**To:** vehicle design team
**From:** engineering manager, subsea vehicles
**Subject:** kick-off, light work class ROV

Our crews inspect platform legs and pipelines from supply boats. When they find a loose clamp or a stuck valve, they have to call in a larger vessel. We want a tethered vehicle that can do these small jobs itself. We will build 12 a year for our own fleet and service them ourselves.

**Boat and handling**
- At most 1,650 mm long, 1,500 mm wide, 1,100 mm high and 560 kg in air.
- Lifted at one point by a 3 t shackle. Allow for a 2 g snatch, 15° off plumb sideways.
- It will knock against steel legs and the boat's side.

**In the water**
- Sea water, down to 900 m.
- Trimmed slightly buoyant.
- Thrust of 900 N ahead, and 450 N sideways and vertically.

**Work**
- Two five-function arms, which reach 500 mm ahead of the vehicle's bow and lift 15 kg there.
- They hold ISO 13628-8 handles with a 19 mm bar, and pipes of 33.7 to 76.1 mm.
- They keep their pose and load if power fails.
- Two cameras that pan and tilt, and our scanning sonar (head 84 mm across), which needs a clear view all round.

**Given interfaces**
- Our 14 mm tether: 1,200 V three-phase at 800 Hz, 12.5 kW, one fibre, bend radius 210 mm. Its termination is rated for a pull of 20 kN.
- A 300 V DC bus on board, to suit our stock of drives.

**Service**
- A crew must be able to change any drive or circuit board on deck within an hour.

**Cost**
- Aim at €150,000 a vehicle, bought equipment included, and no more than €15,000 of tooling for the whole series.

Processes and suppliers are open.

The designer's answer:

## What 900 m, a crane and a jaw ask for

- Depth: 1,025 × 9.81 × 900 = 9.05 MPa. I buy connectors, lamps, depth sensor, beacon and strobe rated for 100 bar.
- Lift: 2 × 560 × 9.81 = 11.0 kN, of which 2.8 kN acts sideways at 15°.
- Arm: 15 kg weighs 147 N if I ignore its own buoyancy.
- Weight in water costs float: foam of 350 kg/m³ lifts 0.675 kg per litre, so each wet kilogram needs 1.5 litres.

## Choices that set the layout

| Question | Chosen | Alternative | Why it loses |
|---|---|---|---|
| Thrusters | Eight alike: four ahead, two across, two upright | Four at 45° and two upright | At 255 N each it gives 4 × 255 × 0.707 = 721 N ahead, not 900 |
| Arm drive | Hydraulic, one pump | Electric joints | A 20°/s joint on a 1,500 rpm motor needs 450:1, and ten functions need ten sealed drives |
| Frame | Welded 6061 | The same sections in 316 | Four times the weight in water |
| Float | Routed syntactic slabs under a formed skin | One cast block | A closed mould about 1.3 × 1.45 m, paid for by 12 vehicles a year |
| Dry electronics | Two 400 mm housings | One 800 mm housing | Housing and drawn rack need about 1.6 m in line, more than the frame's length |

The float lies on top and the heavy units on a low deck. I estimate the centre of buoyancy 220 mm above the centre of mass. A 15 kg load at full reach then pitches the vehicle by about 10°, and one on each arm by about 20°. For one load that is 147 N × 1.375 m against 509 × 9.81 × 0.22 N m.

## One eye, one tether

A 20 mm plate runs from the deck, past the upper cross members, to an eye over the centre of mass. A rib stiffens each face of its tongue. Just above the ribs the snatch gives 2.8 kN × 50 mm / 5,840 mm³ = 24 MPa in bending, and 30 MPa with the direct pull. Two raked braces join the middle pair of cross members, which takes 70% of the lift. Cross members have 6 mm walls, the rails 5 mm.

The tether comes down a trumpet of 210 mm radius in the float. Its termination locks into a 30 mm shelf, where 20 kN × 45 mm / 18,000 mm³ gives 50 MPa. A 20 mm shelf would see 112 MPa, which is about the yield of welded 6061 and leaves no margin. The 20 mm plate that it is welded to takes the same moment. If that spread no wider than the shelf, the plate would see 112 MPa, so its bending must still be worked out; both still need a proof pull.

## Thrusters that need no thick walls

Each pod is full of oil. A sprung rolling diaphragm keeps the oil 0.7 to 1.3 bar above the sea, so neither the pod nor its shaft seals feel the depth. The motor drives the propeller directly: 6 N m at 1,500 rpm is 940 W, from which I expect 255 N. The 220 mm nozzles fit between the lower and upper frames in stacked pairs. The upright ones stand in 228 mm wells in the float.

Eight thrusters at 3.5 A and the pump at 5.5 A take 33.5 A. The 24 V converter adds 2 A at its full 600 W. The transformer-rectifier gives 42 A.

## Torque at each arm joint

A 25 mm ram with a 14 mm rod pushes 6.9 kN and pulls 4.7 kN at 140 bar.

- **Slew:** at least 194 × 80 / 140 = 111 N m, because its reliefs are set to 80 bar and not to the pump's 140. With both arms loaded and the vehicle pitched 20°, each payload asks for no more than about 41 N m. Upright, the payload bends the 35 mm king post with 119 N m, or 28 MPa.
- **Shoulder:** with the arm level the payload needs 147 N × 0.72 m = 106 N m, and the ram gives 235. At the bottom of its travel it needs 98 and gets 174. The remaining 76 N m is for the arm's own wet weight, which isn't summed yet.
- **Elbow:** 58 N m needed, 155 given at the weak end.
- **Wrist:** an orbital motor of 40 N m.
- **Jaw:** a 33 mm piston inside the wrist spindle pulls 9.2 kN. That gives about 2 kN in the pipe's V and 1.1 kN in the handle's notch.
- **Camera pan and tilt:** small servos of 0.06 N m aim a 5 g imager at the dome's centre. The pan servo also turns the 13 g tilt servo.

Check plates under the valves hold the rams, and reliefs let them give way at 160 bar, or at 80 bar on the slew, whose relief plates I order set to that and marked. Plastic bushes run in sea water without grease. They also isolate the links electrically, so each link carries its own zinc. The upper arm's pins tie its plates against twisting, so they are of strain-hardened 316.

## Dry housings that open on deck

The tubes have a 200 mm seal bore, with a 12 mm wall there. Hoop stress is 2 × 9.05 × 112² / (112² − 100²) = 89 MPa. The 30 mm cap floor sees about 125 MPa as a freely supported plate, before the local rise at the connector holes. Each rack draws out with its connector cap while the tube stays strapped down. Aluminium shoes under the trays lead the drives' heat to the wall.

## Materials and processes for twelve a year

The tooling limit leaves no room for a set of moulds and casting patterns. Only the float skin and fairlead need forming tools.

| Pieces | Material | Process and what it asks |
|---|---|---|
| Rails, posts, struts | 6061-T6 | Sawn, drilled, welded; every tube has flood holes |
| Deck, sill, lift frame, arm plates | 6061-T6 | Laser cut flat, edges broken |
| Bumpers | HDPE | Sawn strip, mitred, counterbored for the screws' heads |
| Float cores | Syntactic epoxy foam | Routed from slabs up to 76 mm |
| Float skin, fairlead | ASA, 3 mm | Vacuum formed; skin walls lean 1° |
| Pods, housings, caps, barrels | 6061-T6 | Turned, mostly anodised |
| Turrets, manifolds | 6061-T6 | Milled from block |
| Rods, spindle, propeller shafts | 316 | Turned, ground, hard chromed |
| Ram and jaw pistons, jaw links | Phosphor bronze | Turned; laser cut |
| Nozzles, sleeves, sonar riser | Acetal | Turned |
| Propellers, camera mounts | PA12 | Printed from powder |
| Trays | 5052-H32 | Laser cut, bent |

I buy the motors, drives, pump, transformer-rectifier, valves, wrist motors, compensators, connectors, lamps and seals.

## Cables and hoses

Ten hoses per arm hang in one wrapped loop beside the bow strut, each at least 70 mm longer than its longest reach. Connectors for 24, 300 and 1,200 V have different sleeves and pins, so no plug fits a socket of another of these voltages. Each plug carries the name of its socket, because plugs of the same kind fit one another's, and the cameras' 5 V plugs fit the 24 V sockets. That stays open: the cameras' plugs need a key of their own. Earth cores bond the housings and pods to the frame.

## Building and servicing it

1. Weld and coat the frame.
2. Build and leak-test thrusters, rams, wrists, cameras and housings on the bench.
3. Fit anodes, housings, hydraulics and thrusters.
4. Build the arms from their king posts outward.
5. Add cameras, lamps, ballast and bumpers.
6. Lower the float over the eye and bolt it down, then fit tether, sonar riser, sonar (plugged in before it is lowered), beacon and strobe.
7. Connect, fill, bleed and trim in a tank.

## Check against the brief

The model doesn't yet have the tether's bend restrictor.

- **Size:** met, about 1,475 × 1,320 × 1,010 mm over bumpers and sonar guard, of 1,650 × 1,500 × 1,100 allowed.
- **Mass:** not shown yet. I estimate 509 kg of the 560 allowed, plus about 20 kg of water in the tubes as it leaves the sea; the first vehicle has to be weighed.
- **Lift:** the eye is met at 30 MPa, against about 112 for welded 6061; the welded frame needs its bending worked out and a proof lift.
- **Knocks:** HDPE bumpers surround both frame levels; to be tested. Their screw heads are sunk 5 mm into the 15 mm strip, so that plastic takes the knock; on its face they would stand 3 mm proud.
- **900 m:** to be tested under pressure. The stresses above are inside 6061-T6's yield of 240 MPa, but leave out the rise at holes and the acrylic domes; both have to be worked out first. The sonar is the buyer's own, and its depth rating isn't known. Question to the buyer: is it rated for 900 m?
- **Buoyancy:** to be trimmed. The foam's tolerance of ±10 kg/m³ shifts lift by about 3.5 kg, more than the 2 kg of buoyancy drawn, so each vehicle's ballast must be matched.
- **Thrust:** 1,020 N ahead and 510 N on the other axes expected; to be tested.
- **Reach and payload:** reach met, about 590 mm ahead of the bow for 500 asked; 15 kg there isn't shown until the arm's own weight is summed.
- **Grip:** handle met, as its 19 mm bar holds each finger 13.4 − 11.1 = 2.3 mm off shut; 33.7 mm pipe met, as it holds each finger 22.9 − 22.1 = 0.8 mm off shut; the 76.1 mm pipe is to be tested, because the fingers then stand at an angle.
- **Holding without power:** not shown for the rams until the arm's own weight is summed; the payload alone puts 79 bar on the shoulder's, whose relief opens at 160. The jaw's oil passes swivel seals, and the wrist motor may creep through its own leakage; both are to be tested. If they creep, the wrist needs a brake and the jaw a check valve in its spindle; the model has neither.
- **Cameras:** met, ±90° pan and +65° to −85° tilt, though the dome's ring cuts the view beyond about 79°.
- **Sonar:** partly missed. It stands on a 45 mm riser on top of the float and looks level over beacon and strobe, whose tips would otherwise stand 21 mm into its view; whether the lower part of the beam still meets them is to be tested. The guard's 8 mm rods and the tether cross its view. Question to the buyer: are the shadows of the tether in its bend restrictor and of four rods, about 7° for each rod, acceptable?
- **Tether:** power (10.7 kW of 12.5) and fibre met. Bend radius missed towards the lift eye, whose well cuts the trumpet's rim, and met elsewhere. No vehicle may dive until its tether has a bend restrictor there that locks at 210 mm; its length and its fit to the termination's boot are to be worked out. 20 kN missed so far: the bending of the plate behind the shelf has to be worked out, then shelf and plate proof-tested.
- **300 V bus:** met, 35.5 A of 42 A. Question to the buyer: do the drives in stock fit places of 46 × 88 × 180 mm?
- **One-hour exchange:** to be tested.
- **Cost:** not costed; vehicle and tooling have to be priced before release. Eight identical thrusters, stock sections and only two forming tools serve it.

Known weak spots, all still open: one pump serves both arms, and if it fails a clamped jaw stays shut, so a release must be added. The oil compensators have no sensors and are checked on deck; they need level sensors. Stalling the slew with the jaw clamped less than about 166 mm from its axis can overload the arm, and no sensor warns of it; that close in, operators must open the jaw before they slew, until a sensor that stops the slew is added. At the pump's 140 bar the distance would be 290 mm, and the slew's reliefs at 80 bar shrink it to 290 × 80 / 140 = 166 mm.

design.py (build123d, millimetres) builds the pieces and their assembly, and ends with product, the parts list, where each made piece names the folder of its shop programs. Its other words: bodies: what moves as one, the first standing still; joins: how the copies of a body hold; joints: a tree, each at 0 in the pose drawn; stops: copies that meet at the end of a range; loops: pins that close a linkage; cables: drawn only; order: each copy with the way it comes from, and how far; show: about six seconds of the product at work; yearly: how many are made in a year; spec: the ratings, loads, sizes and flows of such a product; drives: what moves each axis; tools: tool points with their payload; balances: it walks, flies, swims or balances. Part 1 of 5:

FILE: design.py
"""Light work class ROV: a float on a welded frame, eight thrusters, two five-function arms, two dome cameras."""
import math
from collections import defaultdict

from build123d import *


# ---- Frame, TIG welded in 6061 and powder coated: the bow is -y, port is +x
HALF = 645  # half the square over the rails
CHEEK = 286  # the 45 degree corners of the nose
NOSE_Y = -800
KINK_Y, NOSE_X = NOSE_Y + CHEEK, HALF - CHEEK
RAIL_W, RAIL_H, RAIL_WALL = 60, 30, 5
CORNER = 2  # the outer radius of an extruded box section
RAIL_X = HALF - RAIL_W / 2
CROSS_L, CROSS_WALL = 2 * (HALF - RAIL_W), 6  # the cross members take the lift frame's pull in bending, so their wall is heavier than the rails'
UPPER_Z = 575
FLOAT_Z = UPPER_Z + RAIL_H
POST_D, POST_WALL, POST_L = 42, 5, UPPER_Z - RAIL_H
POST_Y = (-160, 350)
CROSS_Y = (-455, -160, 275)
BOW_STRUT, STERN_STRUT = (-565, -225), (620, 420)  # y of foot and head
BRACE = (380, 110)  # x of foot and head, between the middle cross members; the control housing's rack draws out under it
FLOOD_D, FLOOD_IN = 6, 45  # every tube floods
# Sill and deck are open over the vents of the members under them. Rails and cross members also vent high in their walls, where no plate or foam lies
VENT_WAY, WALL_VENT_Z, CROSS_VENT_X, CROSS_VENT_Z = 12, 6, 200, 5
BUMPER_T, BUMPER_R, BUMPER_SINK = 15, 4, (15, 5)  # the screws' heads are sunk, so that plastic takes the knock
RIVET_NUTS, RIVET_HEAD = {6: (9, 13.7, 6.5), 8: (11, 15.4, 8)}, 0.5  # hole, length as set, thread; the head sinks flush
# Each run of rail and bumper: length over the rail, mitre at each end, number and pitch of its screws
RUNS = {"long": (2 * HALF, 45, 45, 17, 78), "side": (HALF - KINK_Y, 45, 22.5, 17, 69),
        "cheek": (CHEEK * math.sqrt(2), 22.5, 22.5, 5, 88), "nose": (2 * NOSE_X, 22.5, 22.5, 9, 84)}
SILL_W, SILL_Y, SILL_T = 1160, (-HALF, -440), 15
SILL_Z = RAIL_H + SILL_T
SILL_WINDOWS = [(side * x, -508, 180, 70) for side in (-1, 1) for x in (105, 315)] + [(side * 315, -585, 180, 50) for side in (-1, 1)]  # x, y, size
DECK_W, DECK_Y, DECK_T = 610, (-438, 635), 10
DECK_Z = RAIL_H + DECK_T
DECK_WINDOWS = [(side * 160, 140, 220, 130) for side in (-1, 1)] + [(side * 160, -55, 220, 140) for side in (-1, 1)] + [(130, 440, 170, 250), (-160, 490, 120, 150), (-150, -335, 230, 130), (185, -335, 100, 150)]  # x, y, size
PLATE_T, SHELF_T = 10, 8  # thruster plates; shelves and brackets
EDGE_BREAK = 0.3  # on the cut edges of the long plates of frame and arms; plates and blocks under 300 are tumbled
LIFT_T, LIFT_Y, LIFT_EYE_Z, LIFT_EYE_R, LIFT_HOLE = 20, -30, 795, 40, 30  # eye for a 3 t shackle, over the centre of mass
LIFT_ROOT, RIB_T, RIB_W, RIB_Z = 110, 12, 45, (520, 745)  # the eye's tongue has a rib on each face: 30 MPa in a 2 g snatch 15 degrees athwartships
LIFT_PANEL = (-70, 260, 300, 500)  # y from, y to, z from, z to
LIFT_WINDOWS = [(150, 460, 130, 50), (10, 400, 90, 60)]  # y, z, size
BRICK, BRICK_Y, BRICK_X, STRAP_PITCH = (52, 140, 76), (-305, -62, 220, 488), 614, 84
STRAP_W, STRAP_T, STRAP_R, STRAP_LEG = 16, 1.5, 2, 72
ANODES = [(-270, -222), (265, -212), (180, -208), (-270, 345), (270, 345), (270, 545)]  # on bare patches of the deck, clear of the racks' ways out

# ---- Float
FLOAT_H, LIP_H, SLOPE_RUN = 230, 50, 210
FLOAT_TOP = FLOAT_Z + FLOAT_H
SLOPE = math.degrees(math.atan2(FLOAT_H - LIP_H, SLOPE_RUN))
SKIN_RIM = 0.5  # the cores stand on the frame, not the skin
FLOAT_DRAFT, FLOAT_R, SKIN = 1, 18, 3  # the walls lean by the draft of the tool
CORE_BED, CORE_SHEET, CORE_EDGE, CORE_LAND = 1.5, 76, 13, 4  # three layers; the skin is bedded on their sides in adhesive
CORES = {"Lower core": (0, CORE_SHEET), "Middle core": (CORE_SHEET, 2 * CORE_SHEET), "Upper core": (2 * CORE_SHEET, FLOAT_H - SKIN)}
CORE_GRADE = "syntactic epoxy foam, 350 +-10 kg/m3, rated for 1000 m, crush pressure 15 MPa or more; no blown foam"
# With them the vehicle weighs 509 kg and floats about 2 kg light, its centre of buoyancy 220 above its centre of mass
VENT_D, VENTS = 6, [(side * x, y) for side in (-1, 1) for x, y in ((HALF - 17, KINK_Y + 20), (HALF - 17, HALF - 40), (NOSE_X, NOSE_Y + SLOPE_RUN + 4))]  # no air stays under the skin
WELL_D, WELL_MOUTH = 228, 240  # the vertical thrusters' wells pass the nozzles, and flare to the holes in the skin
WELL_FLARE = (WELL_MOUTH - WELL_D) / 2
LIFT_WELL_D, SHACKLE_ROOM = 120, 100  # the lift eye's well is drawn out athwartships, for the shackle's pin is put in sideways
FLOAT_BOLTS = [(x, y) for x in (-450, 450) for y in CROSS_Y]
BOLT_SINK_D, BOLT_SINK, FOAM_NIP = 54, 28, 0.5
SPACER_D, SPACER_WALL, SPACER_HOLE = 16, 1.5, 17  # the float's bolts clamp these tubes, not the foam
SPACER_L = FLOAT_TOP - BOLT_SINK - FOAM_NIP - UPPER_Z - CROSS_WALL
TETHER_D, TETHER_AT, TETHER_HOLE = 14, (-55, 215), 40
# The tether's strength member ends on the lift frame: 50 MPa in the shelf's root at 20 kN. A ring spanner of 66 clears the shelf's fillet weld of 8
TETHER_SHELF, TETHER_SHELF_Z = (77, 120, 30), 525
TETHER_STUD, STUD_L, STUD_FLATS, TETHER_NUT, BOOT_L = 30, 64, 27, (46, 20, 30), 100  # two flats in the shelf hold it against its locknut: across flats, hexagon, whole height
# A pulled tether lies on a trumpet of 15 diameters, which takes the float's depth. The termination's socket ends at its throat
FAIRLEAD_R = 15 * TETHER_D
FAIRLEAD_RIM, THROAT_Z = TETHER_HOLE / 2 + FAIRLEAD_R, FLOAT_H - FAIRLEAD_R
BOOT_TOP = FLOAT_Z + THROAT_Z + BOOT_L
FAIRLEAD_TRIM, RIM_REBATE = 12, (2 * FAIRLEAD_RIM + 16, 1.5)  # the liner ends where it still has draft; a rebate holds the adhesive under its seam with the skin
SONAR_LEAD_WELL = (0, -410, 70)  # the sonar's cable comes up behind the cross member, and is plugged in before the sonar is lowered
SONAR_Y, SONAR_BOLT_X, SONAR_D, SONAR_HEAD = -472, 54, 80, 84
SONAR_RISE = 45  # on its riser the sonar looks level over the tips of beacon and strobe
SONAR_Z = FLOAT_TOP + SONAR_RISE
FLANGE_D, FLANGE_H = 150, 24
HOOP_ROD, HOOP_R, HOOP_BEND, HOOP_H, HOOP_SINK, HOOP_TURN = 8, 62, 24, (94, 102), 18, 68
HOOP_HOLE = 9  # ISO 273 medium: it takes up the scatter of a bent hoop's span, and a set screw clamps each leg
BEACON_X, BEACON_Y, BEACON_D, BEACON_FOOT, BEACON_TOP = (-339, 6), 560, 36, 589, 880

# ---- Thruster: axis z, the propeller's plane at z = 0, the pod ahead of it at -z
AXIAL_X, AXIAL_Y, AXIAL_Z, AXIAL_STEP = 475, 470, 285, 124
VERTICAL_X, VERTICAL_Y, VERTICAL_Z = 400, (CROSS_Y[1] + CROSS_Y[2]) / 2, 690
WELLS = [(side * VERTICAL_X, VERTICAL_Y) for side in (-1, 1)]
POD_R, POD_FLAT, POD_FRONT, POD_BACK, FLAT_END = 45, 43, -235, -70, -160
FOOT_Z, FOOT_PITCH, FOOT_W = -195, 26, 60  # two M8
LATERAL_Z, LATERALS = 335, {"bow": (205, -300, 1), "stern": (FOOT_Z, 540, -1)}  # x, y and the way it points
POD_PLUG_Z, POD_FILL_Z, POD_BLEED_Z = -194, -169, -215  # it is filled nose up, through a check valve
POD_FLOOR, POD_EARTH, POD_LUG_WAY = -166, (-5, -20.5), (-3, 2, 0)  # the earth lug lies between the bearing and the stator's end winding, and is fitted before them
POD_WIRE_R, POD_WIRE_Z, POD_ROOF, SOCKET = 22, -189, -180, (7, 14, 24)  # the motor's leads are plugged to the connector's through the open nose
# A rolling diaphragm, drawn at mid-stroke: 7 each way is 13 ml, a tenth of the pod's oil. A depth gauge through the nose's hole reads it
ROLL_BORE, ROLL_PISTON, ROLL_T, ROLL_STROKE, ROLL_CROWN, ROLL_FOLD, ROLL_SKIRT, SPRING_SEAT = 52, 44, 1, 7, -218, -232, -238, -262
STATOR_Z, STACK, STATOR_D, ROTOR_D, ROTOR_BORE = -158, 56, 78, 46, 20
POD_BEARINGS_Z, POD_RING_Z = (-176, -70, -61), -88
# Two seals stand back to back with grease between, one lip toward the oil and one toward the sea, on a hard-chromed track; a circlip keeps them in
POD_SEAL_Z, SEAL_D, SEAL_L, SEAL_CLIP = -40.5, 26, 7, (27.2, 1.2, 2.8, 4.7, 5.3, 2)  # DIN 472: groove, thickness, back, lugs, gap, plier holes
SEAL_CLIP_Z = POD_SEAL_Z + 2 * SEAL_L
POD_PINS, NOSE_PINS_Z, TAIL_PINS_TURN = (6, 7), -240, 102  # size and depth of the holes for a pin spanner, in the nose's rim and the tail's face
DRIVE_PIN_Z, HUB_Z, SHIM_T, SEAT_R, TRACK_R = -14, 18, 1, 7.505, 7  # the bearings pass clear over the seal's track, on to k5 seats
POD = [(30, POD_FRONT), (POD_R - 0.5, POD_FRONT), (POD_R, POD_FRONT + 0.5), (POD_R, POD_BACK - 0.5), (POD_R - 0.5, POD_BACK), (42, POD_BACK),
       (42, -79), (42.3, -79), (42.3, -82), (40.7, -82), (40, -84), (40, -94), (39.015, -96), (39.015, STATOR_Z), (37, STATOR_Z), (37, POD_FLOOR),
       (16.5, POD_FLOOR), (16.015, -166.5), (16.015, -176.5), (13.5, -176.5), (13.5, POD_ROOF), (22, POD_ROOF), (22, ROLL_CROWN + ROLL_STROKE),
       (24, ROLL_CROWN + ROLL_STROKE), (24, -222), (25, -223), (30.3, -223), (30.3, -226), (30, -226)]
POD_NOSE = [(3, -272), (POD_R, -264, 26), (POD_R, POD_FRONT), (28.8, POD_FRONT), (28.8, -232.5), (30, -232.5), (30, -226.4), (29, -225.4),
            (ROLL_BORE / 2, -225.4), (ROLL_BORE / 2, ROLL_SKIRT - ROLL_STROKE), (17.5, ROLL_SKIRT - ROLL_STROKE), (17.5, SPRING_SEAT), (3, SPRING_SEAT)]
DIAPHRAGM_PISTON = [(17.5, ROLL_SKIRT), (ROLL_PISTON / 2, ROLL_SKIRT), (ROLL_PISTON / 2, ROLL_CROWN - ROLL_T, 2), (0, ROLL_CROWN - ROLL_T), (0, ROLL_CROWN - 3), (17.5, ROLL_CROWN - 3)]
POD_TAIL = [(16.5, -92), (39.2, -92), (39.97, -90.6), (39.97, -89.35), (38.3, -89.35), (38.3, -86.65), (39.97, -86.65), (39.97, -81), (41, -81),
            (42, -80), (42, -72.5), (40.8, -72.5), (40.8, POD_BACK), (POD_R, POD_BACK), (POD_R, -66), (36, -46), (22, -46), (22, -22.5), (21.5, -22),
            (13.4, -22), (SEAL_D / 2, -23), (SEAL_D / 2, SEAL_CLIP_Z + 1.3), (SEAL_CLIP[0] / 2, SEAL_CLIP_Z + 1.3), (SEAL_CLIP[0] / 2, SEAL_CLIP_Z), (SEAL_D / 2, SEAL_CLIP_Z),
            (SEAL_D / 2, POD_SEAL_Z), (11.5, POD_SEAL_Z), (11.5, -52), (16.015, -52), (16.015, -91.5)]
PROP_SHAFT = [(0, -175.5), (7, -175.5), (SEAT_R, -175), (SEAT_R, -167), (9.5, -167), (9.5, -162), (12, -162), (12, STATOR_Z), (9.98, STATOR_Z), (9.98, -100),
              (9.5, -99), (9.5, -70), (SEAT_R, -70), (SEAT_R, -51), (TRACK_R, -49), (TRACK_R, -20.5), (6.7, -HUB_Z - SHIM_T), (5.98, -HUB_Z - SHIM_T),
              (5.98, 15), (5, 16), (5, 33), (4, 34), (0, 34)]
POD_SPRING = (34, 3.5, ROLL_CROWN - 3 - SPRING_SEAT, 65)  # outside, wire, fitted and free length: 185 N keep the oil 0.7 to 1.3 bar above the sea
NOZZLE_Z, NOZZLE_PCD = -38, 212
NOZZLE = [(102, NOZZLE_Z, 1), (110, NOZZLE_Z, 1), (110, -22, 60), (104, 38, 1), (101, 38, 1), (100, 10), (100, -28, 20)]
SPIDER_T, SPIDER_ARMS, SPIDER_BAR, SPIDER_HUB, SPIDER_PCD = 8, 5, 6, 36, 58
PROP_R, PROP_PITCH, BLADES, BLADE_EDGE = 98, 150, 4, 1.5
BLADE = [(14, 34, 16), (40, 48, 10), (70, 64, 6.5), (100, 72, 4)]  # radius, chord, thickness; 6 MPa in the root at full thrust
VEE_T, VEE_R, VEE_LEG, VEE_TAB, VEE_X, VEE_BOLT = 6, 12, 34, 16, 345, 15  # the bracket of a stacked pair
VEE_POST, VEE_POST_WALL, VEE_POST_H, CRUSH_D, CRUSH_WALL = 40, 4, 290, 16, 3.5

# ---- Ram: axis z, its base pin along y at the origin
RAM_BORE, RAM_ROD, RAM_CLOSED, SLEW_CLOSED = 25, 14, 198, 327  # the stroke is 92
RAM_D, SLEW_RAM_D = 36, 46
RAM_FLOOR, PISTON_L, GLAND_NOSE, BARREL_END, GLAND_END, EYE_NECK = 24, 14, 130, 156, 162, 29
ROD_FLATS, ROD_NECK = (11, 5.5), 13  # a spanner holds the rod by two flats, across and long, on a neck that the gland's seals pass clear over
BASE_PORT_Z, HEAD_PORT_Z, GLAND_RING_Z, EYE_STUD = 18, 134.5, 142.5, 10
RAM_PIN_D, RAM_SPIGOT_D, RAM_BUSH_D = 20, 16, 23
TAPER_STANDS = 0.5  # a hose end seals on its taper thread, before its hexagon seats
GROOVE_W, GROOVE_DEEP, FACE_GROOVE_DEEP = 2.7, 1.7, 1.6  # for a 2 mm O-ring, 90 Shore where it holds the pump's pressure
PISTON_SEAT, PISTON_RING_Z = (10.1, 3), 12.6  # an O-ring in the rod's relief seals the piston's thread
PISTON_PINS, GLAND_PINS, SPANNER_DEEP = (8.5, 3), (13.5, 4), 4  # radius and size of two holes for a pin spanner
BARREL_BUSH_L = 30
EYE_R, EYE_T, EYE_SHANK, EYE_FLANGE = 17, 15, 20, 1.5
# What a rod passes on its way out: how much each is wider than the rod, its length, and the place of its groove from the inner (+) or outer (-) face
ROD_SEATS = {"Guide ring": (3, 15, 3), "Rod seal": (5, 2, -10), "Wiper": (4, 3, -5)}


def rod_seat(piece, nose, end):
    place = ROD_SEATS[piece][2]
    return place + (nose if place > 0 else end)


def rod_bore(nose, end, rod=RAM_ROD):
    """The inside of a gland, from its outer face to its inner one; the rod touches no metal."""
    land, corners = rod / 2 + 0.15, []
    for piece, (wider, long, _) in ROD_SEATS.items():
        d, z0, z1 = rod + wider, rod_seat(piece, nose, end), rod_seat(piece, nose, end) + long + 0.2
        corners += [(land, z0), (d / 2, z0), (d / 2, z1), (land, z1)]
    return [(land, end), *corners[::-1], (land, nose)]


GLAND = [(11.75, GLAND_NOSE), (11.75, 139), (12.97, 140.2), (12.97, 141.15), (11.3, 141.15), (11.3, 143.85), (12.97, 143.85), (12.97, 147.5), (14, 147.5), (15, 148.5), (15, 153.5),
         (13.8, 153.5), (13.8, BARREL_END), (18, BARREL_END), (18, GLAND_END - 1), (17, GLAND_END), *rod_bore(GLAND_NOSE, GLAND_END)]

# ---- Arm: x runs out from the slew axis in the arm's plane, y across it
SLEW_X, SLEW_Y = 507, -595
SHOULDER = (90, 124)
# Nodes of the upper arm's truss, from the shoulder pin
ELBOW, SHOULDER_EYE, ELBOW_FOOT, BACK_NODE, FRONT_NODE = (36, 327), (2, 246), (91, 90), (-2, 95), (60, 236)
SHOULDER_FOOT = (-32, 50)  # the shoulder ram's pin in the turret
SLEW_RANGE, SHOULDER_RANGE, ELBOW_RANGE = [-1.5, 91], [-1, 100], [-1, 120.5]  # from end to end of the rams, which are the stops
PUMP_BAR, RELIEF_BAR, SLEW_BAR = 140, 160, 80  # an overloaded ram gives way at the second, that of the slew at the third
PIN_D, PIN_FIT, SPIGOT_D, TRUSS_SPIGOT_D, END_PLAY = RAM_PIN_D, 0.05, 18, 12, 0.2  # the upper arm's four pins are alike
BUSH_D, BUSH_FLANGE_D, BUSH_FLANGE_T = 23, 30, 1.5  # the flanged bushes of shoulder and elbow
# The sea wets every bush, so all are of PET, which swells 0.15% when soaked: a wall of 2 closes its bore by 0.006.
# Pressed in, their bores are E10, over size by this much. That leaves 0.08 of play at the wrist, 0.11 at the king post, 0.09 at the pins and 0.06 at the fingers
BUSH_OVER = {10: 0.06, 20: 0.04, 35: 0.05, 40: 0.05}
LINK_HALF, LINK_T, LINK_R = 39, 15, 18  # half the turret and forearm; the upper arm's plates
ARM_HALF = LINK_HALF + BUSH_FLANGE_T + END_PLAY
TRUSS_T, TRUSS_BAR, TRUSS_R = 5, 10, 15
KING_D, KING_FLANGE, KING_PCD, KING_T = 35, 100, 72, 12
TURRET_Z, TURRET_FLOOR, TURRET_TOP, TURRET_TAIL, TURRET_HUB = 60, 79, 140, -68, 28
TURRET_BOSS, LUG_R, LUG_GAP, LUG_HALF = 16, 16, 37, 30
WINDOWS, WINDOW = (-46, -20), (18, 44, 12)
CRANK, CRANK_R, CRANK_TOP = (-45, 45), 18, 122
TURRET_SCREWS = [(15, z) for z in (88, 110, 132)]
TURRET_ANODE, PALM_ANODE, ARM_ANODE = (22, 110), 135, (30, 12, 9)  # each link has a zinc of its own, on its back: diameter, height, web
SLEW_RAM_Z, ANCHOR_X, ANCHOR_Y, ANCHOR_BOLT_X = 69, 135, -575, 70
ANCHOR_W, ANCHOR_H, ANCHOR_T = 44, 48, 12
FORE_ANGLE, FORE_OFFSET, FORE_T, FORE_R, FORE_HEEL = 58, 75, 8, 31, 16  # below level; its axis lies above the elbow pin
FORE_EYE, WRIST_AT = (52, 9), 155  # from the elbow pin, along and across the forearm
SLEEVE_BORE, SLEEVE_D, SLEEVE_L, SLEEVE_AT = RAM_PIN_D + 0.1, 26, (31, 21.5), EYE_T / 2 + EYE_FLANGE + 0.3

# ---- Wrist and jaw: axis z from the motor's face
WRIST_D, WRIST_AF, WRIST_L = 82, 62, 88
MOTOR_D, MOTOR_L, MOTOR_BOLT = 57, 100, 48
WRIST_BOLTS = [(t, z) for t in (-20, 20) for z in (30, 68)]
# The spindle turns in two flanged polymer bushes, which the sea wets; three rotary seals between them lead the oil to the jaw
WRIST_RECESS, WRIST_BUSH, WRIST_CLIP_Z, WRIST_FLOOD_Z = 11, (40, 44, 14, 52, 2), 4.55, 5
WRIST_PILOT, SPINDLE_CLIP = 56, (37.5, 1.75, 4.4, 6, 5.6, 2.5)  # the motor's pilot is the recess in which the circlip is spread, to 52.6; DIN 471, given as for the seals' clip
WRIST_SEALS_Z, UNION_SEAL, WRIST_OIL_Z = (27.5, 49.5, 71.5), (47.5, 3.2), (34, 65)
JAW_BORE, JAW_ROD_D, JAW_FLOOR, JAW_SHUT = 33, 16, 31.5, 36  # the piston stays between the two oil holes
JAW_MOUTH, JAW_RAMP = JAW_BORE + 1, (59.5, 62.5)  # beyond the stroke the bore is relieved, so that the piston's seal passes the oil hole uncut
# The whole grip hangs on the rod's stud, M12 x 1. Its relief of 10.4 has round corners, and bears 108 MPa at the pump's pressure and 123 at the relief valve's
JAW_STUD, JAW_RELIEF, JAW_SEAT = (12, 1), (10.4, 3, 0.75), (12.3, 3.5)  # relief: diameter, width, corners; the piston's seat for the O-ring that lies in it
PALM_Z, PALM_D, PALM_T, PALM_END, PALM_HALF, PALM_RING_Z = 100, 88, 10, 159, 20, 71.5
PALM_BOLTS = [(x, y) for x in (-15, 15) for y in (-26, 26)]
PALM_RECESS = (38, 9, 2.5)  # between the fingers' pins, in the cheek that looks ahead
TANG = (10, 16, 15)
FINGER_X, FINGER_Z, FINGER_PIN, FINGER_BUSH_D, FINGER_HUB, FINGER_LEVER, JAW_SWING = 30, 147, 10, 12, 11, 21, 36
FINGER_W, FINGER_T, LEVER_T, PALM_SLOT = 40, 24, 12, 24.4  # the finger's width at its gripping face, its hub and its lever
JAW_LINK_L, JAW_LINK_R, JAW_LINK_T, HEAD_PIN_X, HEAD_D = 21, 8.5, 6, 9, 37  # two links pull each lever from the rod's head
# A V for pipes of 33.7 to 76.1 (ISO 4200), and a notch for the 19 mm bar of an ISO 13628-8 handle, with a slot to the tip for its stem
FINGER_FACE, FINGER_ROOT, FINGER_TIP, STEM_SLOT = 0.1 - FINGER_X, 19, 102, (20, 8)
PIPE_VEE, HANDLE_VEE = (46, 24, 22), (85, 11, 11)  # middle, half width, depth
KNUCKLE = (-FINGER_LEVER * math.cos(math.radians(JAW_SWING / 2)), -FINGER_LEVER * math.sin(math.radians(JAW_SWING / 2)))
JAW_STROKE = round(-2 * KNUCKLE[1])
JAW_NECK = JAW_SHUT + PISTON_L
HEAD_PIN_Z = FINGER_Z + KNUCKLE[1] - math.sqrt(JAW_LINK_L ** 2 - (FINGER_X + KNUCKLE[0] - HEAD_PIN_X) ** 2)
HEAD_Z = (round(HEAD_PIN_Z - JAW_LINK_R, 1), round(HEAD_PIN_Z + JAW_LINK_R, 1))
SPINDLE_R, SPINDLE_NECK = 19.985, WRIST_L + WRIST_BUSH[4]
SPINDLE = [(0, 0.5), (19, 0.5), (SPINDLE_R, 3), (SPINDLE_R, WRIST_CLIP_Z - 0.1), (18.75, WRIST_CLIP_Z - 0.1), (18.75, WRIST_CLIP_Z + 1.75), (SPINDLE_R, WRIST_CLIP_Z + 1.75), (SPINDLE_R, SPINDLE_NECK),
           (PALM_D / 2 - 0.5, SPINDLE_NECK), (PALM_D / 2, SPINDLE_NECK + 0.5), (PALM_D / 2, PALM_Z), (JAW_MOUTH / 2 + 0.8, PALM_Z), (JAW_MOUTH / 2, PALM_Z - 2),
           (JAW_MOUTH / 2, JAW_RAMP[1]), (JAW_BORE / 2, JAW_RAMP[0]), (JAW_BORE / 2, JAW_FLOOR), (0, JAW_FLOOR)]


def jaw_rod_section(relieved=True):
    (neck, wide, corner), stud, r, tip = JAW_RELIEF, JAW_STUD[0] / 2, JAW_ROD_D / 2 - 0.02, JAW_NECK - PISTON_L + 0.5
    relief = [(stud, JAW_NECK - wide), (neck / 2, JAW_NECK - wide, corner), (neck / 2, JAW_NECK, corner)] if relieved else [(stud, JAW_NECK)]
    return [(0, tip), (stud - 0.8, tip), (stud, tip + 0.8), *relief, (r - 0.5, JAW_NECK), (r, JAW_NECK + 2),
            (r, HEAD_Z[0]), (HEAD_D / 2, HEAD_Z[0]), (HEAD_D / 2, HEAD_Z[1] - 6), (HEAD_D / 2 - 6, HEAD_Z[1]), (0, HEAD_Z[1])]


# ---- Camera: axis z forward, y up, the dome's centre at the origin
CAMERA_X, CAMERA_Y, CAMERA_Z, CAMERA_L, CAMERA_FLOOR, CAMERA_PCD = 77, -660, 481, 115, -100, 116
DOME_R, DOME_WALL, DOME_FLANGE = 58, 10, (61, 6)
CAMERA_CAN = [(0, -CAMERA_L), (64, -CAMERA_L), (65, 1 - CAMERA_L), (65, -17), (61.8, -17), (61.8, -14), (63, -14), (63, -5), (62, -4), (61, -4), (61, -1.6),
              (58.2, -1.6), (58.2, 0), (DOME_R - DOME_WALL, 0), (DOME_R - DOME_WALL, CAMERA_FLOOR), (0, CAMERA_FLOOR)]  # the dome's whole wall is seated: 31 MPa at 100 bar
DOME_RING = [(63, -15), (66.5, -15), (67, -14.5), (67, 8), (64, 11), (58.2, 11), (58.2, 6), (61.1, 6), (61.1, -2.5), (63.3, -2.5), (63.3, -5.5), (63, -5.5)]
CHASSIS_BOLTS, PAN_SEAT, TILT_SEAT = [(-16, -35), (16, -35)], -28, 23.8
SERVO_EARS, SERVO_CASE, SERVO_MID, SPLINE_D, SPLINE_TOP = (-19.2, 8.6), (22.8, 12.2), -5.3, 4.8, 13.8
IMAGER = 14
LAMP_X, LAMP_Y, LAMP_DROP, LAMP_TILT = (-330, -255, 255, 330), -680, 27, 12
LAMP_FOOT, LAMP_PITCH = (68, 22, 3), 54
NOSE_PLATE_Z, NOSE_PLATE_T, NOSE_HOLE, NOSE_HOLES = 595, 8, 105, ((77, -645), (250, -575), (400, -560))

# ---- Pressure housings: axis z from the connector cap
TUBE_X, TUBE_Y, TUBE_L, TUBE_R, TUBE_BORE, TUBE_Z = 160, 140, 400, 112, 100, 162
CAP_T, CAP_SPIGOT, CAP_FLOOR, CAP_RINGS_Z, CAP_BOLT_R, PORT_R, PORTS, CAP_EARTH = 20, 24, 10, (8, 17), 106, 72, 12, (0, 8)  # for 100 bar
FEED_PORTS, FEED_R, FEED_THREAD, FEED_STUD, FEED_L, FEED_CABLE = (1, 2), 68, 25, 18, 95, 18  # on the power cap the feed's connector takes the room of two ports
CRADLE_W, CRADLE_T, CRADLE_Y, CRADLE_BOLT, CRADLE_FOOT, CRADLE_TOP = 290, 25, (35, 225), 132, 120, -4
BAND_T, BAND_R, BAND_GAP, BAND_BORE = 2, 3, 1, TUBE_R + 0.05
TRAY_T, TRAY_R, TRAY_Y, TRAY_W, TRAY_END, TRAY_TAB, TRAY_BOLTS = 3, 4, -45, 170, 372, (80, -12), [(-25, -22), (25, -22)]
TRAY_SLOT, TRAY_SLOT_Z, SOCKET_PITCH = (130, 20), 56, 8  # for the leads of the lower connectors
# Shoes under each tray rest on the tube's bore, on soft pads that take up the tolerances: they carry its weight, and lead its heat to the sea
PAD_T, PAD_SQUEEZE = 1.5, 0.3
SHOE_T, SHOE_R, SHOE_BOLT, POWER_SHOES, CONTROL_SHOES = 25, TUBE_BORE - 1 - PAD_T + PAD_SQUEEZE, 40, (122, 228, 263, 298, 333), (305,)
# What stands on each tray: piece, x, z
POWER_UNITS = [("Motor drive", -53, 280), ("Motor drive", 0, 280), ("Motor drive", 53, 280), ("Converter", -28, 138), ("Contactor", 55, 122), ("Insulation monitor", 55, 172)]
CONTROL_UNITS = [("Multiplexer", -22, 305), ("Heading sensor", 58, 305)]
UNIT_SIZE = {"Motor drive": (46, 88, 180), "Converter": (96, 55, 96), "Contactor": (46, 60, 64), "Insulation monitor": (46, 70, 32),
             "Multiplexer": (104, 36, 110), "Heading sensor": (40, 24, 56)}
BOARD, BOARD_Z, BOARD_HOLES, STANDOFF = (130, 160, 1.6), 150, (120, 150), 10
# The plugs on the board; its +y looks toward the connector cap
BOARD_PLUGS = {"lamp 4": (-46, 66), "lamp 3": (-29, 66), "link": (0, 66), "lamp 2": (29, 66), "lamp 1": (46, 66), "port pack": (-57, 5), "starboard pack": (57, 5),
               "port camera": (-42, -72), "starboard camera": (42, -72), "multiplexer": (-22, -72), "heading": (22, -72), "depth": (57, 42), "sonar": (-57, 42),
               "leak": (12, 32)}
LEAK_PROBE, LEAK_PROBE_Y = (16, 8, 3), -82  # at the bottom of each connector cap

# ---- Hydraulic supply
PUMP_AT, PUMP_FEET = (185, -335), (180, 150)
TRANSFORMER_AT, TRANSFORMER_FEET = (-160, 490), (200, 150)
PACK_X, PACK = 345, (228, 148, 56)
STATIONS, STATION_PITCH, PACK_BOLTS = 5, 36, [(-54, -50), (54, -50), (-54, 50), (54, 50)]
# Each station is an ISO 4401-02 face, with the spool along y. On it stand a relief plate, a check plate and the valve: piece, height, length
VALVE_PORTS, VALVE_PORT_D = {"A": (0, -7.7), "B": (0, 7.7), "P": (9, 0), "T": (-9, 0)}, 4
VALVE_SCREWS = [(-11.25, -12), (11.25, -12), (-12, 12), (12, 12)]
VALVE_W, VALVE_STACK = 33, [("Relief plate", 22, 110), ("Check plate", 22, 70), ("Valve", 36, 122)]
PORT_Z = {"A": 42, "B": 11, "P": 24, "T": 36}  # the height of each port's drilling
GALLERY_Y = {"P": -3, "T": 32}
LID_H, LID_ROOM, LID_WALL, LID_FLANGE, LID_BOLTS = 108, (184, 132, 100), 8, 12, (214, 100)
LID_R, LID_LAND = 11, 4  # the room's corners; from the room to the middle of the O-ring
BREATHER = (54, 3)  # x and size of the hole that fills the lid from the tank gallery, so that it needn't bear the sea
# The arms' circuit is charged through a check valve at the bottom of each lid, until the pump's compensator holds 0.35 l, and is bled at the plugs of the tank drillings.
# The rods take 0.09 l of that, and 35 K of cooling with 100 bar 0.15 l
COMPENSATOR_Y, COMPENSATOR_Z, COMPENSATOR_FOOT = 10, (345, 455), 70
BOX, BOX_Y, BOX_Z, BOX_WALL, BOX_FLOOR, BOX_BOLTS, BOX_LID = (150, 120, 66), 190, 362, 12, 16, (138, 108), 10
BOX_FEET, BOX_OUTLETS, BOX_R, BOX_LAND = (100, 60), (-45, 0, 45), 11, 4
BOX_FILL_Y, BOX_BLEED_X, BOX_PORT_Z = -30, 45, 30  # it is filled low on its side, and bled at its top
# A hose high on its side leads to the transformer, so that one compensator serves both: their 3.1 l of insulating oil swing by 0.14 l with 50 K and 100 bar, of its 0.5 l
BOX_EARTH, BOX_BOND, FRAME_BOND = (40, 30), (BOX[0] / 2, 30, BOX_FLOOR / 2), (85, 330)  # the earth studs: in the box, on its side, and y, z on the lift frame

COARSE = {3: 0.5, 4: 0.7, 5: 0.8, 6: 1, 8: 1.25, 10: 1.5, 12: 1.75}
UP, DOWN = (Align.CENTER, Align.CENTER, Align.MIN), (Align.CENTER, Align.CENTER, Align.MAX)


def thread(male, d, pitch, z0, z1):
    return {"male": male, "d": d, "pitch": pitch, "from": [0, 0, z0], "to": [0, 0, z1]}


def rod_threads(closed):
    return [thread(True, 10, 1.5, RAM_FLOOR + 1, RAM_FLOOR + PISTON_L - 2.5), thread(True, 10, 1, closed - EYE_NECK + 1.7, closed - EYE_NECK + EYE_STUD)]


# The threads that the lathe cuts
THREADS = {"Pod": [thread(False, 60, 1.5, POD_FRONT, -226), thread(False, 84, 1.5, -79, POD_BACK)], "Pod nose": [thread(True, 60, 1.5, -232.5, -225.4)],
           "Pod tail": [thread(True, 84, 1.5, -81, -72.5)], "Propeller shaft": [thread(True, 10, 1.5, 19, 34)],
           "Ram barrel": [thread(False, 30, 1.5, 149, BARREL_END)], "Slew barrel": [thread(False, 30, 1.5, 149, BARREL_END)],
           "Gland": [thread(True, 30, 1.5, 147.5, 153.5)], "Ram rod": rod_threads(RAM_CLOSED), "Slew rod": rod_threads(SLEW_CLOSED),
           "Piston": [thread(False, 10, 1.5, 0, PISTON_L - PISTON_SEAT[1])], "Jaw piston": [thread(False, *JAW_STUD, 0, PISTON_L - JAW_SEAT[1])],
           "Jaw rod": [thread(True, *JAW_STUD, JAW_NECK - PISTON_L + 0.5, JAW_NECK - JAW_RELIEF[1])], "Rod eye": [thread(False, 10, 1, -EYE_NECK, EYE_STUD + 1.5 - EYE_NECK)],
           "Camera can": [thread(True, 126, 1.5, -14, -4)], "Dome ring": [thread(False, 126, 1.5, -15, -5.5)]}


# ======================================================================== Features
X, Y, Z = Vector(1, 0, 0), Vector(0, 1, 0), Vector(0, 0, 1)


def at(x=0, y=0, z=0, up=Z, right=None):
    """A place: its origin, and where its own z and x point."""
    up = Vector(up)
    return Location(Plane((x, y, z), x_dir=right or (Y if abs(up.normalized().X) > 0.5 else X), z_dir=up))


def grid(w, h):
    return [(x, y) for x in (-w / 2, w / 2) for y in (-h / 2, h / 2)]


def circle_of(r, count, start=0):
    return [(r * math.cos(a), r * math.sin(a)) for a in (math.radians(start + 360 * k / count) for k in range(count))]


def outline(points, plane=Plane.XY):
    """A sketch through (u, v) corners; a third number rounds that corner."""
    with BuildSketch() as sketch:
        with BuildLine():
            Polyline(*[p[:2] for p in points], close=True)
        make_face()
        for u, v, radius in (p for p in points if len(p) == 3):
            fillet(sketch.vertices().sort_by_distance((u, v, 0))[0], radius)
    face = sketch.face()
    return plane * (face if face.normal_at().Z > 0 else -face)


def half_section(points):
    return outline(points, Plane.XZ)


def turned(points):
    """A piece that is all lathe work."""
    with BuildPart() as piece:
        revolve(half_section(points), Axis.Z)
    return piece.part


def ring(bore, outside, z0, z1):
    return [(bore / 2, z0), (outside / 2, z0), (outside / 2, z1), (bore / 2, z1)]


def groove(r, z, deep=GROOVE_DEEP, wide=GROOVE_W):
    """The four corners of a groove in a face of radius r, going up; a negative depth cuts outward."""
    return [(r, z - wide / 2), (r - deep, z - wide / 2), (r - deep, z + wide / 2), (r, z + wide / 2)]


def drill(d, depth):
    Cylinder(d / 2, depth, align=DOWN, mode=Mode.SUBTRACT)


def tap(d, depth, pitch=None, drilled=None):
    """A tapped hole, with its drill three pitches deeper unless told."""
    pitch = pitch or COARSE[d]
    drill(d, depth)
    drill(round(d - pitch + 0.01, 1), drilled or depth + 3 * pitch)


def countersink(d, depth):
    """For an ISO 10642 screw."""
    drill(d * 1.1, depth)
    Cone(d * 0.55, d * 1.12, d * 0.57, align=DOWN, mode=Mode.SUBTRACT)


def rivet_hole(d):
    hole = RIVET_NUTS[d][0]
    drill(hole, RAIL_WALL)
    Cone(hole / 2, hole / 2 + RIVET_HEAD, RIVET_HEAD, align=DOWN, mode=Mode.SUBTRACT)


def spanner_holes(face, radius, d):
    with Locations(face):
        with Locations((0, -radius), (0, radius)):
            drill(d, SPANNER_DEEP)


def seal_groove(room, radius, land):
    """The plan of an O-ring's groove round a room."""
    with BuildSketch() as sketch:
        for out, mode in ((land + GROOVE_W / 2, Mode.ADD), (land - GROOVE_W / 2, Mode.SUBTRACT)):
            RectangleRounded(room[0] + 2 * out, room[1] + 2 * out, radius + out, mode=mode)
    return sketch.face()


def box_section(wide, high, wall):
    with BuildSketch() as sketch:
        RectangleRounded(wide, high, CORNER)
        Rectangle(wide - 2 * wall, high - 2 * wall, mode=Mode.SUBTRACT)
    return sketch.face()


def belt(circles):
    """The outline that wraps (x, y, r) circles, given anticlockwise."""
    touches = []
    for (x0, y0, r0), (x1, y1, r1) in zip(circles, circles[1:] + circles[:1]):
        a = math.atan2(y1 - y0, x1 - x0) - math.acos((r0 - r1) / math.hypot(x1 - x0, y1 - y0))
        touches.append([(x + r * math.cos(a), y + r * math.sin(a)) for x, y, r in ((x0, y0, r0), (x1, y1, r1))])
    with BuildSketch() as sketch:
        with BuildLine():
            for (p, q), (after, _) in zip(touches, touches[1:] + touches[:1]):
                Line(p, q)
                TangentArc(q, after, tangent=Vector(q) - Vector(p))
        make_face()
    return sketch.face()


def bent_strip(points, thickness, radius):
    """The edge view of bent sheet along a middle line."""
    with BuildSketch() as sketch:
        with BuildLine() as line:
            FilletPolyline(*points, radius=radius + thickness / 2)
            offset(amount=thickness / 2, side=Side.BOTH)
        make_face()
        for end, before in ((points[0], points[1]), (points[-1], points[-2])):
            way = Vector(end) - Vector(before)
            with Locations(Location(end, math.degrees(math.atan2(way.Y, way.X)))):
                Rectangle(thickness, thickness + 0.2, align=(Align.MIN, Align.CENTER), mode=Mode.SUBTRACT)
    return sketch.face()


# ======================================================================== Frame
def run_screws(run):
    count, pitch = RUNS[run][3:]
    return [(k - (count - 1) / 2) * pitch for k in range(count)]


def mitre(run):
    """Cuts both ends of a run that lies along x with the rail's outer face on y = 0."""
    length, start, end = RUNS[run][:3]
    for side, angle in ((-1, start), (1, end)):
        split(bisect_by=Plane((side * length / 2, 0, 0), z_dir=(side, math.tan(math.radians(angle)), 0)), keep=Keep.BOTTOM)


def strap_bolts():
    return [y + side * STRAP_PITCH / 2 for y in BRICK_Y for side in (-1, 1)]


def rail(run, ballast=False):
    with BuildPart() as piece:
        with BuildSketch(Plane.YZ):
            with Locations((RAIL_W / 2, 0)):
                add(box_section(RAIL_W, RAIL_H, RAIL_WALL))
        extrude(amount=RUNS[run][0] / 2 + 1, both=True)
        mitre(run)
        with Locations(*[at(x, 0, 0, -Y) for x in run_screws(run)]):
            rivet_hole(6)
        if ballast:  # in both faces, so that one rail serves both sides; the lower holes flood it
            with Locations(*[at(y, HALF - BRICK_X, side * RAIL_H / 2, Z * side) for y in strap_bolts() for side in (-1, 1)]):
                rivet_hole(8)
        else:
            with Locations((0, RAIL_W / 2, RAIL_H / 2)):
                drill(FLOOD_D + 1, RAIL_H)
            with Locations(*[at(0, RAIL_W, side * WALL_VENT_Z, Y) for side in (-1, 1)]):
                drill(FLOOD_D, RAIL_WALL)
    return piece.part


def make_end_rail():
    return rail("long")


def make_ballast_rail():
    return rail("long", ballast=True)


def make_side_rail():
    return rail("side")


def make_cheek_rail():
    return rail("cheek")


def make_nose_rail():
    return rail("nose")


def bumper(run):
    with BuildPart() as piece:
        with BuildSketch(Plane.YZ):
            with Locations((-BUMPER_T / 2, 0)):
                RectangleRounded(BUMPER_T, RAIL_H, BUMPER_R)
        extrude(amount=RUNS[run][0] / 2 + 2 * BUMPER_T, both=True)
        mitre(run)
        with Locations(*[at(x, -BUMPER_T, 0, -Y) for x in run_screws(run)]):
            drill(6.6, BUMPER_T)
            drill(*BUMPER_SINK)
    return piece.part


def make_long_bumper():
    return bumper("long")


def make_side_bumper():
    return bumper("side")


def make_cheek_bumper():
    return bumper("cheek")


def make_nose_bumper():
    return bumper("nose")


def make_cross_member():
    with BuildPart() as piece:
        with BuildSketch(Plane.YZ):
            add(box_section(RAIL_W, RAIL_H, CROSS_WALL))
        extrude(amount=CROSS_L / 2, both=True)
        with Locations((0, 0, RAIL_H / 2)):
            drill(FLOOD_D + 1, RAIL_H)
        with Locations(*[at(side * CROSS_VENT_X, RAIL_W / 2, CROSS_VENT_Z, Y) for side in (-1, 1)]):
            drill(FLOOD_D, RAIL_W)
        with Locations(*[(x, 0, RAIL_H / 2) for x in (FLOAT_BOLTS[0][0], FLOAT_BOLTS[-1][0])]):
            drill(13, RAIL_H)
            drill(SPACER_HOLE, CROSS_WALL)
        with Locations(*[(x, SONAR_Y - CROSS_Y[0], RAIL_H / 2) for x in (-SONAR_BOLT_X, SONAR_BOLT_X)]):
            drill(9, RAIL_H)
    return piece.part


def rake(strut):
    return math.degrees(math.atan2(abs(strut[1] - strut[0]), POST_L))


def tube(angle):
    """A post that leans by angle; its ends lie flat on the rails."""
    length = POST_L / math.cos(math.radians(angle))
    with BuildPart() as piece:
        with BuildSketch():
            Circle(POST_D / 2)
            Circle(POST_D / 2 - POST_WALL, mode=Mode.SUBTRACT)
        extrude(amount=length / 2 + POST_D, both=True)
        for side in (-1, 1):
            split(bisect_by=Plane((0, 0, side * length / 2), z_dir=Vector(0, -math.tan(math.radians(angle)), 1) * side), keep=Keep.BOTTOM)
        with Locations(*[at(POST_D / 2, 0, side * (length / 2 - FLOOD_IN), X) for side in (-1, 1)]):
            drill(FLOOD_D, POST_WALL + 1)
    return piece.part


def make_post():
    return tube(0)


def make_bow_strut():
    return tube(rake(BOW_STRUT))


def make_stern_strut():
    return tube(rake(STERN_STRUT))


def make_brace():
    return tube(rake(BRACE))


def windows(sizes, thickness):
    """Openings that let the water through a plate."""
    with BuildSketch() as sketch:
        for x, y, wide, long in sizes:
            with Locations((x, y)):
                RectangleRounded(wide, long, 20)
    extrude(sketch.sketch, thickness, mode=Mode.SUBTRACT)


def make_sill():
    with BuildPart() as piece:
        extrude(outline([(x, y, 6) for x, y in ((-SILL_W / 2, SILL_Y[0]), (SILL_W / 2, SILL_Y[0]), (SILL_W / 2, SILL_Y[1]), (-SILL_W / 2, SILL_Y[1]))]), SILL_T)
        windows(SILL_WINDOWS, SILL_T)
        with Locations(*[(side * SLEW_X + x, SLEW_Y + y, SILL_T) for side in (-1, 1) for x, y in circle_of(KING_PCD / 2, 4, 45)],
                       *[(side * ANCHOR_BOLT_X, ANCHOR_Y, SILL_T) for side in (-1, 1)]):
            drill(10, SILL_T)  # M10
        with Locations(*[(side * ANCHOR_X, ANCHOR_Y, SILL_T) for side in (-1, 1)]):
            drill(RAM_SPIGOT_D, SILL_T)
        with Locations((0, -RAIL_X, SILL_T)):
            drill(VENT_WAY, SILL_T)
        with BuildSketch():
            with Locations((0, SILL_Y[1])):
                SlotCenterToCenter(2 * (SILL_Y[1] - CROSS_Y[0]), VENT_WAY, rotation=90)
        extrude(amount=SILL_T, mode=Mode.SUBTRACT)
    return piece.part


def cradle_screws():
    return [(side * TUBE_X + foot, y) for side in (-1, 1) for y in CRADLE_Y for foot in (-CRADLE_FOOT, CRADLE_FOOT)]


def unit_feet(middle, feet):
    return [(middle[0] + x, middle[1] + y) for x, y in grid(*feet)]


def make_deck():
    with BuildPart() as piece:
        extrude(outline([(x, y, 6) for x, y in ((-DECK_W / 2, DECK_Y[0]), (DECK_W / 2, DECK_Y[0]), (DECK_W / 2, DECK_Y[1]), (-DECK_W / 2, DECK_Y[1]))]), DECK_T)
        windows(DECK_WINDOWS, DECK_T)
        with Locations(*[(x, y, DECK_T) for x, y in cradle_screws() + unit_feet(PUMP_AT, PUMP_FEET) + unit_feet(TRANSFORMER_AT, TRANSFORMER_FEET) + ANODES]):
            drill(9, DECK_T)
        with Locations((0, RAIL_X, DECK_T)):
            drill(VENT_WAY, DECK_T)
    return piece.part


def make_lift_frame():
    """Drawn flat: x is the vehicle's y, y its z."""
    y0, y1, z0, z1 = LIFT_PANEL
    fore, aft, half = CROSS_Y[1], CROSS_Y[2], RAIL_W / 2
    with BuildPart() as piece:
        extrude(outline([(fore - half + 5, DECK_Z), (fore + half - 5, DECK_Z), (y0 + 55, z0, 20), (y1 - 55, z0, 20), (aft - half + 5, DECK_Z), (aft + half - 5, DECK_Z),
                         (y1, z0 + 30, 40), (y1, z1, 20), (aft + half - 8, UPPER_Z - 20), (aft + half - 8, UPPER_Z), (aft - half, UPPER_Z), (aft - half, FLOAT_Z - 8),
                         (LIFT_Y + LIFT_ROOT / 2, FLOAT_Z - 8, 12), (LIFT_Y + LIFT_EYE_R, LIFT_EYE_Z), (LIFT_Y - LIFT_EYE_R, LIFT_EYE_Z), (LIFT_Y - LIFT_ROOT / 2, FLOAT_Z - 8, 12),
                         (fore + half, FLOAT_Z - 8), (fore + half, UPPER_Z), (fore - half + 8, UPPER_Z), (fore - half + 8, UPPER_Z - 20), (y0, z1, 20), (y0, z0 + 30, 40)]), LIFT_T)
        with Locations((LIFT_Y, LIFT_EYE_Z, LIFT_T)):
            Cylinder(LIFT_EYE_R, LIFT_T, align=DOWN)
            drill(LIFT_HOLE, LIFT_T)
        windows(LIFT_WINDOWS, LIFT_T)
        with Locations(*[(COMPENSATOR_Y + side * COMPENSATOR_FOOT / 2, z, LIFT_T) for z in COMPENSATOR_Z for side in (-1, 1)]):
            drill(9, LIFT_T)
        with Locations(*[(BOX_Y + u, BOX_Z + v, LIFT_T) for u, v in grid(*BOX_FEET)]):
            drill(6.6, LIFT_T)
        with Locations(at(*FRAME_BOND, 0, -Z)):
            tap(4, 11)
    return piece.part

def make_lift_rib():
    """Drawn flat: x runs out from the lift frame's face, y is the vehicle's z."""
    low, high = RIB_Z
    with BuildPart() as piece:
        extrude(outline([(0, low), (RIB_T, low), (RIB_W, FLOAT_Z - 25, 30), (RIB_W, FLOAT_Z + 25, 30), (RIB_T, high), (0, high)]), RIB_T)
    return piece.part


def make_tether_shelf():
    """About the tether, with the lift frame toward +x."""
    (long, wide, thick), wall = TETHER_SHELF, -TETHER_AT[0] - LIFT_T / 2
    with BuildPart() as piece:
        extrude(outline([(wall, -wide / 2), (wall, wide / 2), (wall - long, wide / 2, 25), (wall - long, -wide / 2, 25)]), thick)
        with BuildSketch():
            Circle(TETHER_STUD / 2 + 0.25)
            Rectangle(STUD_FLATS + 0.5, wide, mode=Mode.INTERSECT)
        extrude(amount=thick, mode=Mode.SUBTRACT)
    return piece.part


def camera_screws():
    return circle_of(CAMERA_PCD / 2, 3, 90)


def make_nose_plate():
    inset = RAIL_W * math.tan(math.radians(22.5))
    back, kink, front = CROSS_Y[0] - RAIL_W / 2, KINK_Y + inset, NOSE_Y + RAIL_W
    with BuildPart() as piece:
        extrude(outline([(-CROSS_L / 2, back), (-CROSS_L / 2, kink), (inset - NOSE_X, front), (NOSE_X - inset, front), (CROSS_L / 2, kink), (CROSS_L / 2, back)]), NOSE_PLATE_T)
        with Locations(*[(side * x, y, NOSE_PLATE_T) for side in (-1, 1) for x, y in NOSE_HOLES]):
            drill(NOSE_HOLE, NOSE_PLATE_T)
        with Locations(*[(x, LAMP_Y, NOSE_PLATE_T) for x in lamp_screws()]):
            drill(6, NOSE_PLATE_T)  # M6
    return piece.part


def lamp_screws():
    return [x + side * LAMP_PITCH / 2 for x in LAMP_X for side in (-1, 1)]


def make_camera_bracket():
    top, half = NOSE_PLATE_Z - CAMERA_Z, CAMERA_X + 66
    with BuildPart() as piece:
        extrude(outline([(-half, top), (-half, -62, 50), (half, -62, 50), (half, top)]), SHELF_T)
        with Locations((-CAMERA_X, 0, SHELF_T), (CAMERA_X, 0, SHELF_T)):
            drill(50, SHELF_T)
            with Locations(*camera_screws()):
                drill(6.6, SHELF_T)
    return piece.part


def make_pack_shelf():
    with BuildPart() as piece:
        Box(CROSS_Y[1] - CROSS_Y[0] - RAIL_W, PACK[1] - 18, SHELF_T, align=UP)
        with Locations(*[(x, y, SHELF_T) for x, y in PACK_BOLTS]):
            drill(9, SHELF_T)
    return piece.part


def make_beacon_shelf():
    back = HALF - RAIL_W - BEACON_Y
    with BuildPart() as piece:
        extrude(outline([(-35, back), (-25, -25, 15), (25, -25, 15), (35, back)]), SHELF_T)
        with Locations((0, 0, SHELF_T)):
            drill(8, SHELF_T)  # M8
    return piece.part


STRAP_X = BRICK[0] / 2 + 0.25 + STRAP_T / 2
STRAP_LINE = [(-STRAP_X, -STRAP_LEG), (-STRAP_X, STRAP_T / 2), (STRAP_X, STRAP_T / 2), (STRAP_X, -STRAP_LEG)]


def make_ballast_strap():
    with BuildPart() as piece:
        extrude(Plane.XZ * bent_strip(STRAP_LINE, STRAP_T, STRAP_R), STRAP_W / 2, both=True)
        with Locations((0, 0, STRAP_T)):
            drill(9, STRAP_T)
    return piece.part


# ======================================================================== Float
def plan(inset):
    k = inset * math.tan(math.radians(22.5))
    port = [(NOSE_X - k, NOSE_Y + inset), (HALF - inset, KINK_Y + k), (HALF - inset, HALF - inset)]
    return port + [(-x, y) for x, y in port[::-1]]


def slope_plane(under):
    normal = Vector(0, -math.sin(math.radians(SLOPE)), math.cos(math.radians(SLOPE)))
    return Plane(Vector(0, NOSE_Y, LIP_H) - normal * under, z_dir=normal)


def hull(wall, below=0):
    """The float's outer body, or with a wall the room under its skin; it may run on below its rim."""
    with BuildPart() as body:
        extrude(outline(plan(wall - below * math.tan(math.radians(FLOAT_DRAFT))), Plane.XY.offset(-below)), FLOAT_H - wall + below, taper=FLOAT_DRAFT)
        split(bisect_by=slope_plane(wall), keep=Keep.BOTTOM)
        fillet([e for e in body.edges() if e.bounding_box().max.Z > 1], FLOAT_R - wall)
    return body.part


def float_wells(top=FLOAT_H):
    """The round holes that pass right through the layer that ends at top: x, y, diameter."""
    return [*[(x, y, WELL_MOUTH if top == FLOAT_H else WELL_D) for x, y in WELLS], (0, SONAR_Y, SONAR_D + 2), *[(x, BEACON_Y, BEACON_D + 2) for x in BEACON_X],
            *[(side * SONAR_BOLT_X, SONAR_Y, 12) for side in (-1, 1)], *[SONAR_LEAD_WELL] * (top == CORE_SHEET),
            *[(0, LIFT_Y, LIFT_WELL_D)] * (top <= CORES["Upper core"][0]), *[(*TETHER_AT, 2 * FAIRLEAD_RIM + 1)] * (top == FLOAT_H)]


def shackle_well(x=0, y=LIFT_Y):
    with BuildSketch(Plane.XY.offset(CORES["Upper core"][0])) as sketch:
        with Locations((x, y)):
            SlotCenterToCenter(SHACKLE_ROOM, LIFT_WELL_D)
    extrude(sketch.sketch, FLOAT_H, mode=Mode.SUBTRACT)


def trumpet(wall):
    """The room in the fairlead, or with its wall the bed that it lies on."""
    r = TETHER_HOLE / 2 + wall
    with BuildPart() as room:
        with BuildSketch(Plane.XZ):
            with BuildLine():
                Polyline((FAIRLEAD_RIM, FLOAT_H - wall), (FAIRLEAD_RIM, FLOAT_H + SKIN), (0, FLOAT_H + SKIN), (0, 0), (r, 0), (r, THROAT_Z))
                RadiusArc((r, THROAT_Z), (FAIRLEAD_RIM, FLOAT_H - wall), FAIRLEAD_R - wall)
            make_face()
        revolve(axis=Axis.Z)
    return room.part


def make_float_skin():
    with BuildPart() as piece:
        add(hull(0))
        add(hull(SKIN, 1), mode=Mode.SUBTRACT)
        split(bisect_by=Plane.XY.offset(SKIN_RIM))
        for x, y, d in float_wells() + [(x, y, BOLT_SINK_D) for x, y in FLOAT_BOLTS]:
            with Locations((x, y, FLOAT_H)):
                drill(d, SKIN + 1)
        shackle_well()
        with Locations(*[(x, y, FLOAT_H) for x, y in VENTS]):
            drill(VENT_D, 3 * SKIN)
    return piece.part


CORE_SLOPE = slope_plane(SKIN + 3)


def core_front(z):
    """Where the slope passes the height z."""
    return CORE_SLOPE.origin.Y + (z - CORE_SLOPE.origin.Z) / math.tan(math.radians(SLOPE))


def core_plan(z0, z1):
    """A layer steps in with the skin's draft, and ends in an upright land, not in a feather edge."""
    (x, y), *rest = plan(round(SKIN + z1 * math.tan(math.radians(FLOAT_DRAFT)) + CORE_BED, 1))[:3]
    front = max(y, core_front(z0 + CORE_LAND))
    port = [(x + front - y, front), *rest]
    return outline([(x, y, 15) for x, y in port] + [(-x, y, 15) for x, y in port[::-1]], Plane.XY.offset(z0))


def core(z0, z1):
    with BuildPart() as piece:
        extrude(core_plan(z0, z1), z1 - z0)
        if z1 == FLOAT_H - SKIN:
            chamfer(piece.edges().group_by(Axis.Z)[-1], CORE_EDGE)
            with Locations(*[(x, y, z1) for x, y in FLOAT_BOLTS]):
                drill(BOLT_SINK_D, BOLT_SINK - SKIN)
            with Locations((*TETHER_AT, z1)):
                drill(*RIM_REBATE)
            with Locations(*[(x, y, z1) for x, y in WELLS]):
                Cone(WELL_D / 2, WELL_MOUTH / 2, WELL_FLARE, align=DOWN, mode=Mode.SUBTRACT)
            shackle_well()
        add(Pos(*TETHER_AT) * trumpet(SKIN), mode=Mode.SUBTRACT)
        split(bisect_by=CORE_SLOPE, keep=Keep.BOTTOM)
        for x, y, d in float_wells(z1) + [(x, y, SPACER_HOLE) for x, y in FLOAT_BOLTS]:
            with Locations((x, y, z1)):
                drill(d, z1 - z0)
    return piece.part


def make_lower_core():
    return core(*CORES["Lower core"])


def make_middle_core():
    return core(*CORES["Middle core"])


def make_upper_core():
    return core(*CORES["Upper core"])


def make_float_spacer():
    return turned(ring(SPACER_D - 2 * SPACER_WALL, SPACER_D, 0, SPACER_L))


def make_fairlead():
    """A formed liner, bonded into the cores and flush with the skin; the shackle's well takes a bite from its rim."""
    with BuildPart() as piece:
        with BuildSketch(Plane.XZ):
            with Locations((FAIRLEAD_RIM, THROAT_Z)):
                Circle(FAIRLEAD_R)
                Circle(FAIRLEAD_R - SKIN, mode=Mode.SUBTRACT)
            with Locations((0, THROAT_Z + FAIRLEAD_TRIM)):
                Rectangle(FAIRLEAD_RIM, FLOAT_H, align=Align.MIN, mode=Mode.INTERSECT)
        revolve(axis=Axis.Z)
        shackle_well(-TETHER_AT[0], LIFT_Y - TETHER_AT[1])
    return piece.part


def hoop_feet():
    return circle_of(HOOP_R, 4, HOOP_TURN)


SONAR_FLANGE = [(46.2, 0), (FLANGE_D / 2, 0), (FLANGE_D / 2, FLANGE_H, 4), (SONAR_HEAD / 2 + 0.5, FLANGE_H), (SONAR_HEAD / 2 + 0.5, 6), (46.2, 6)]
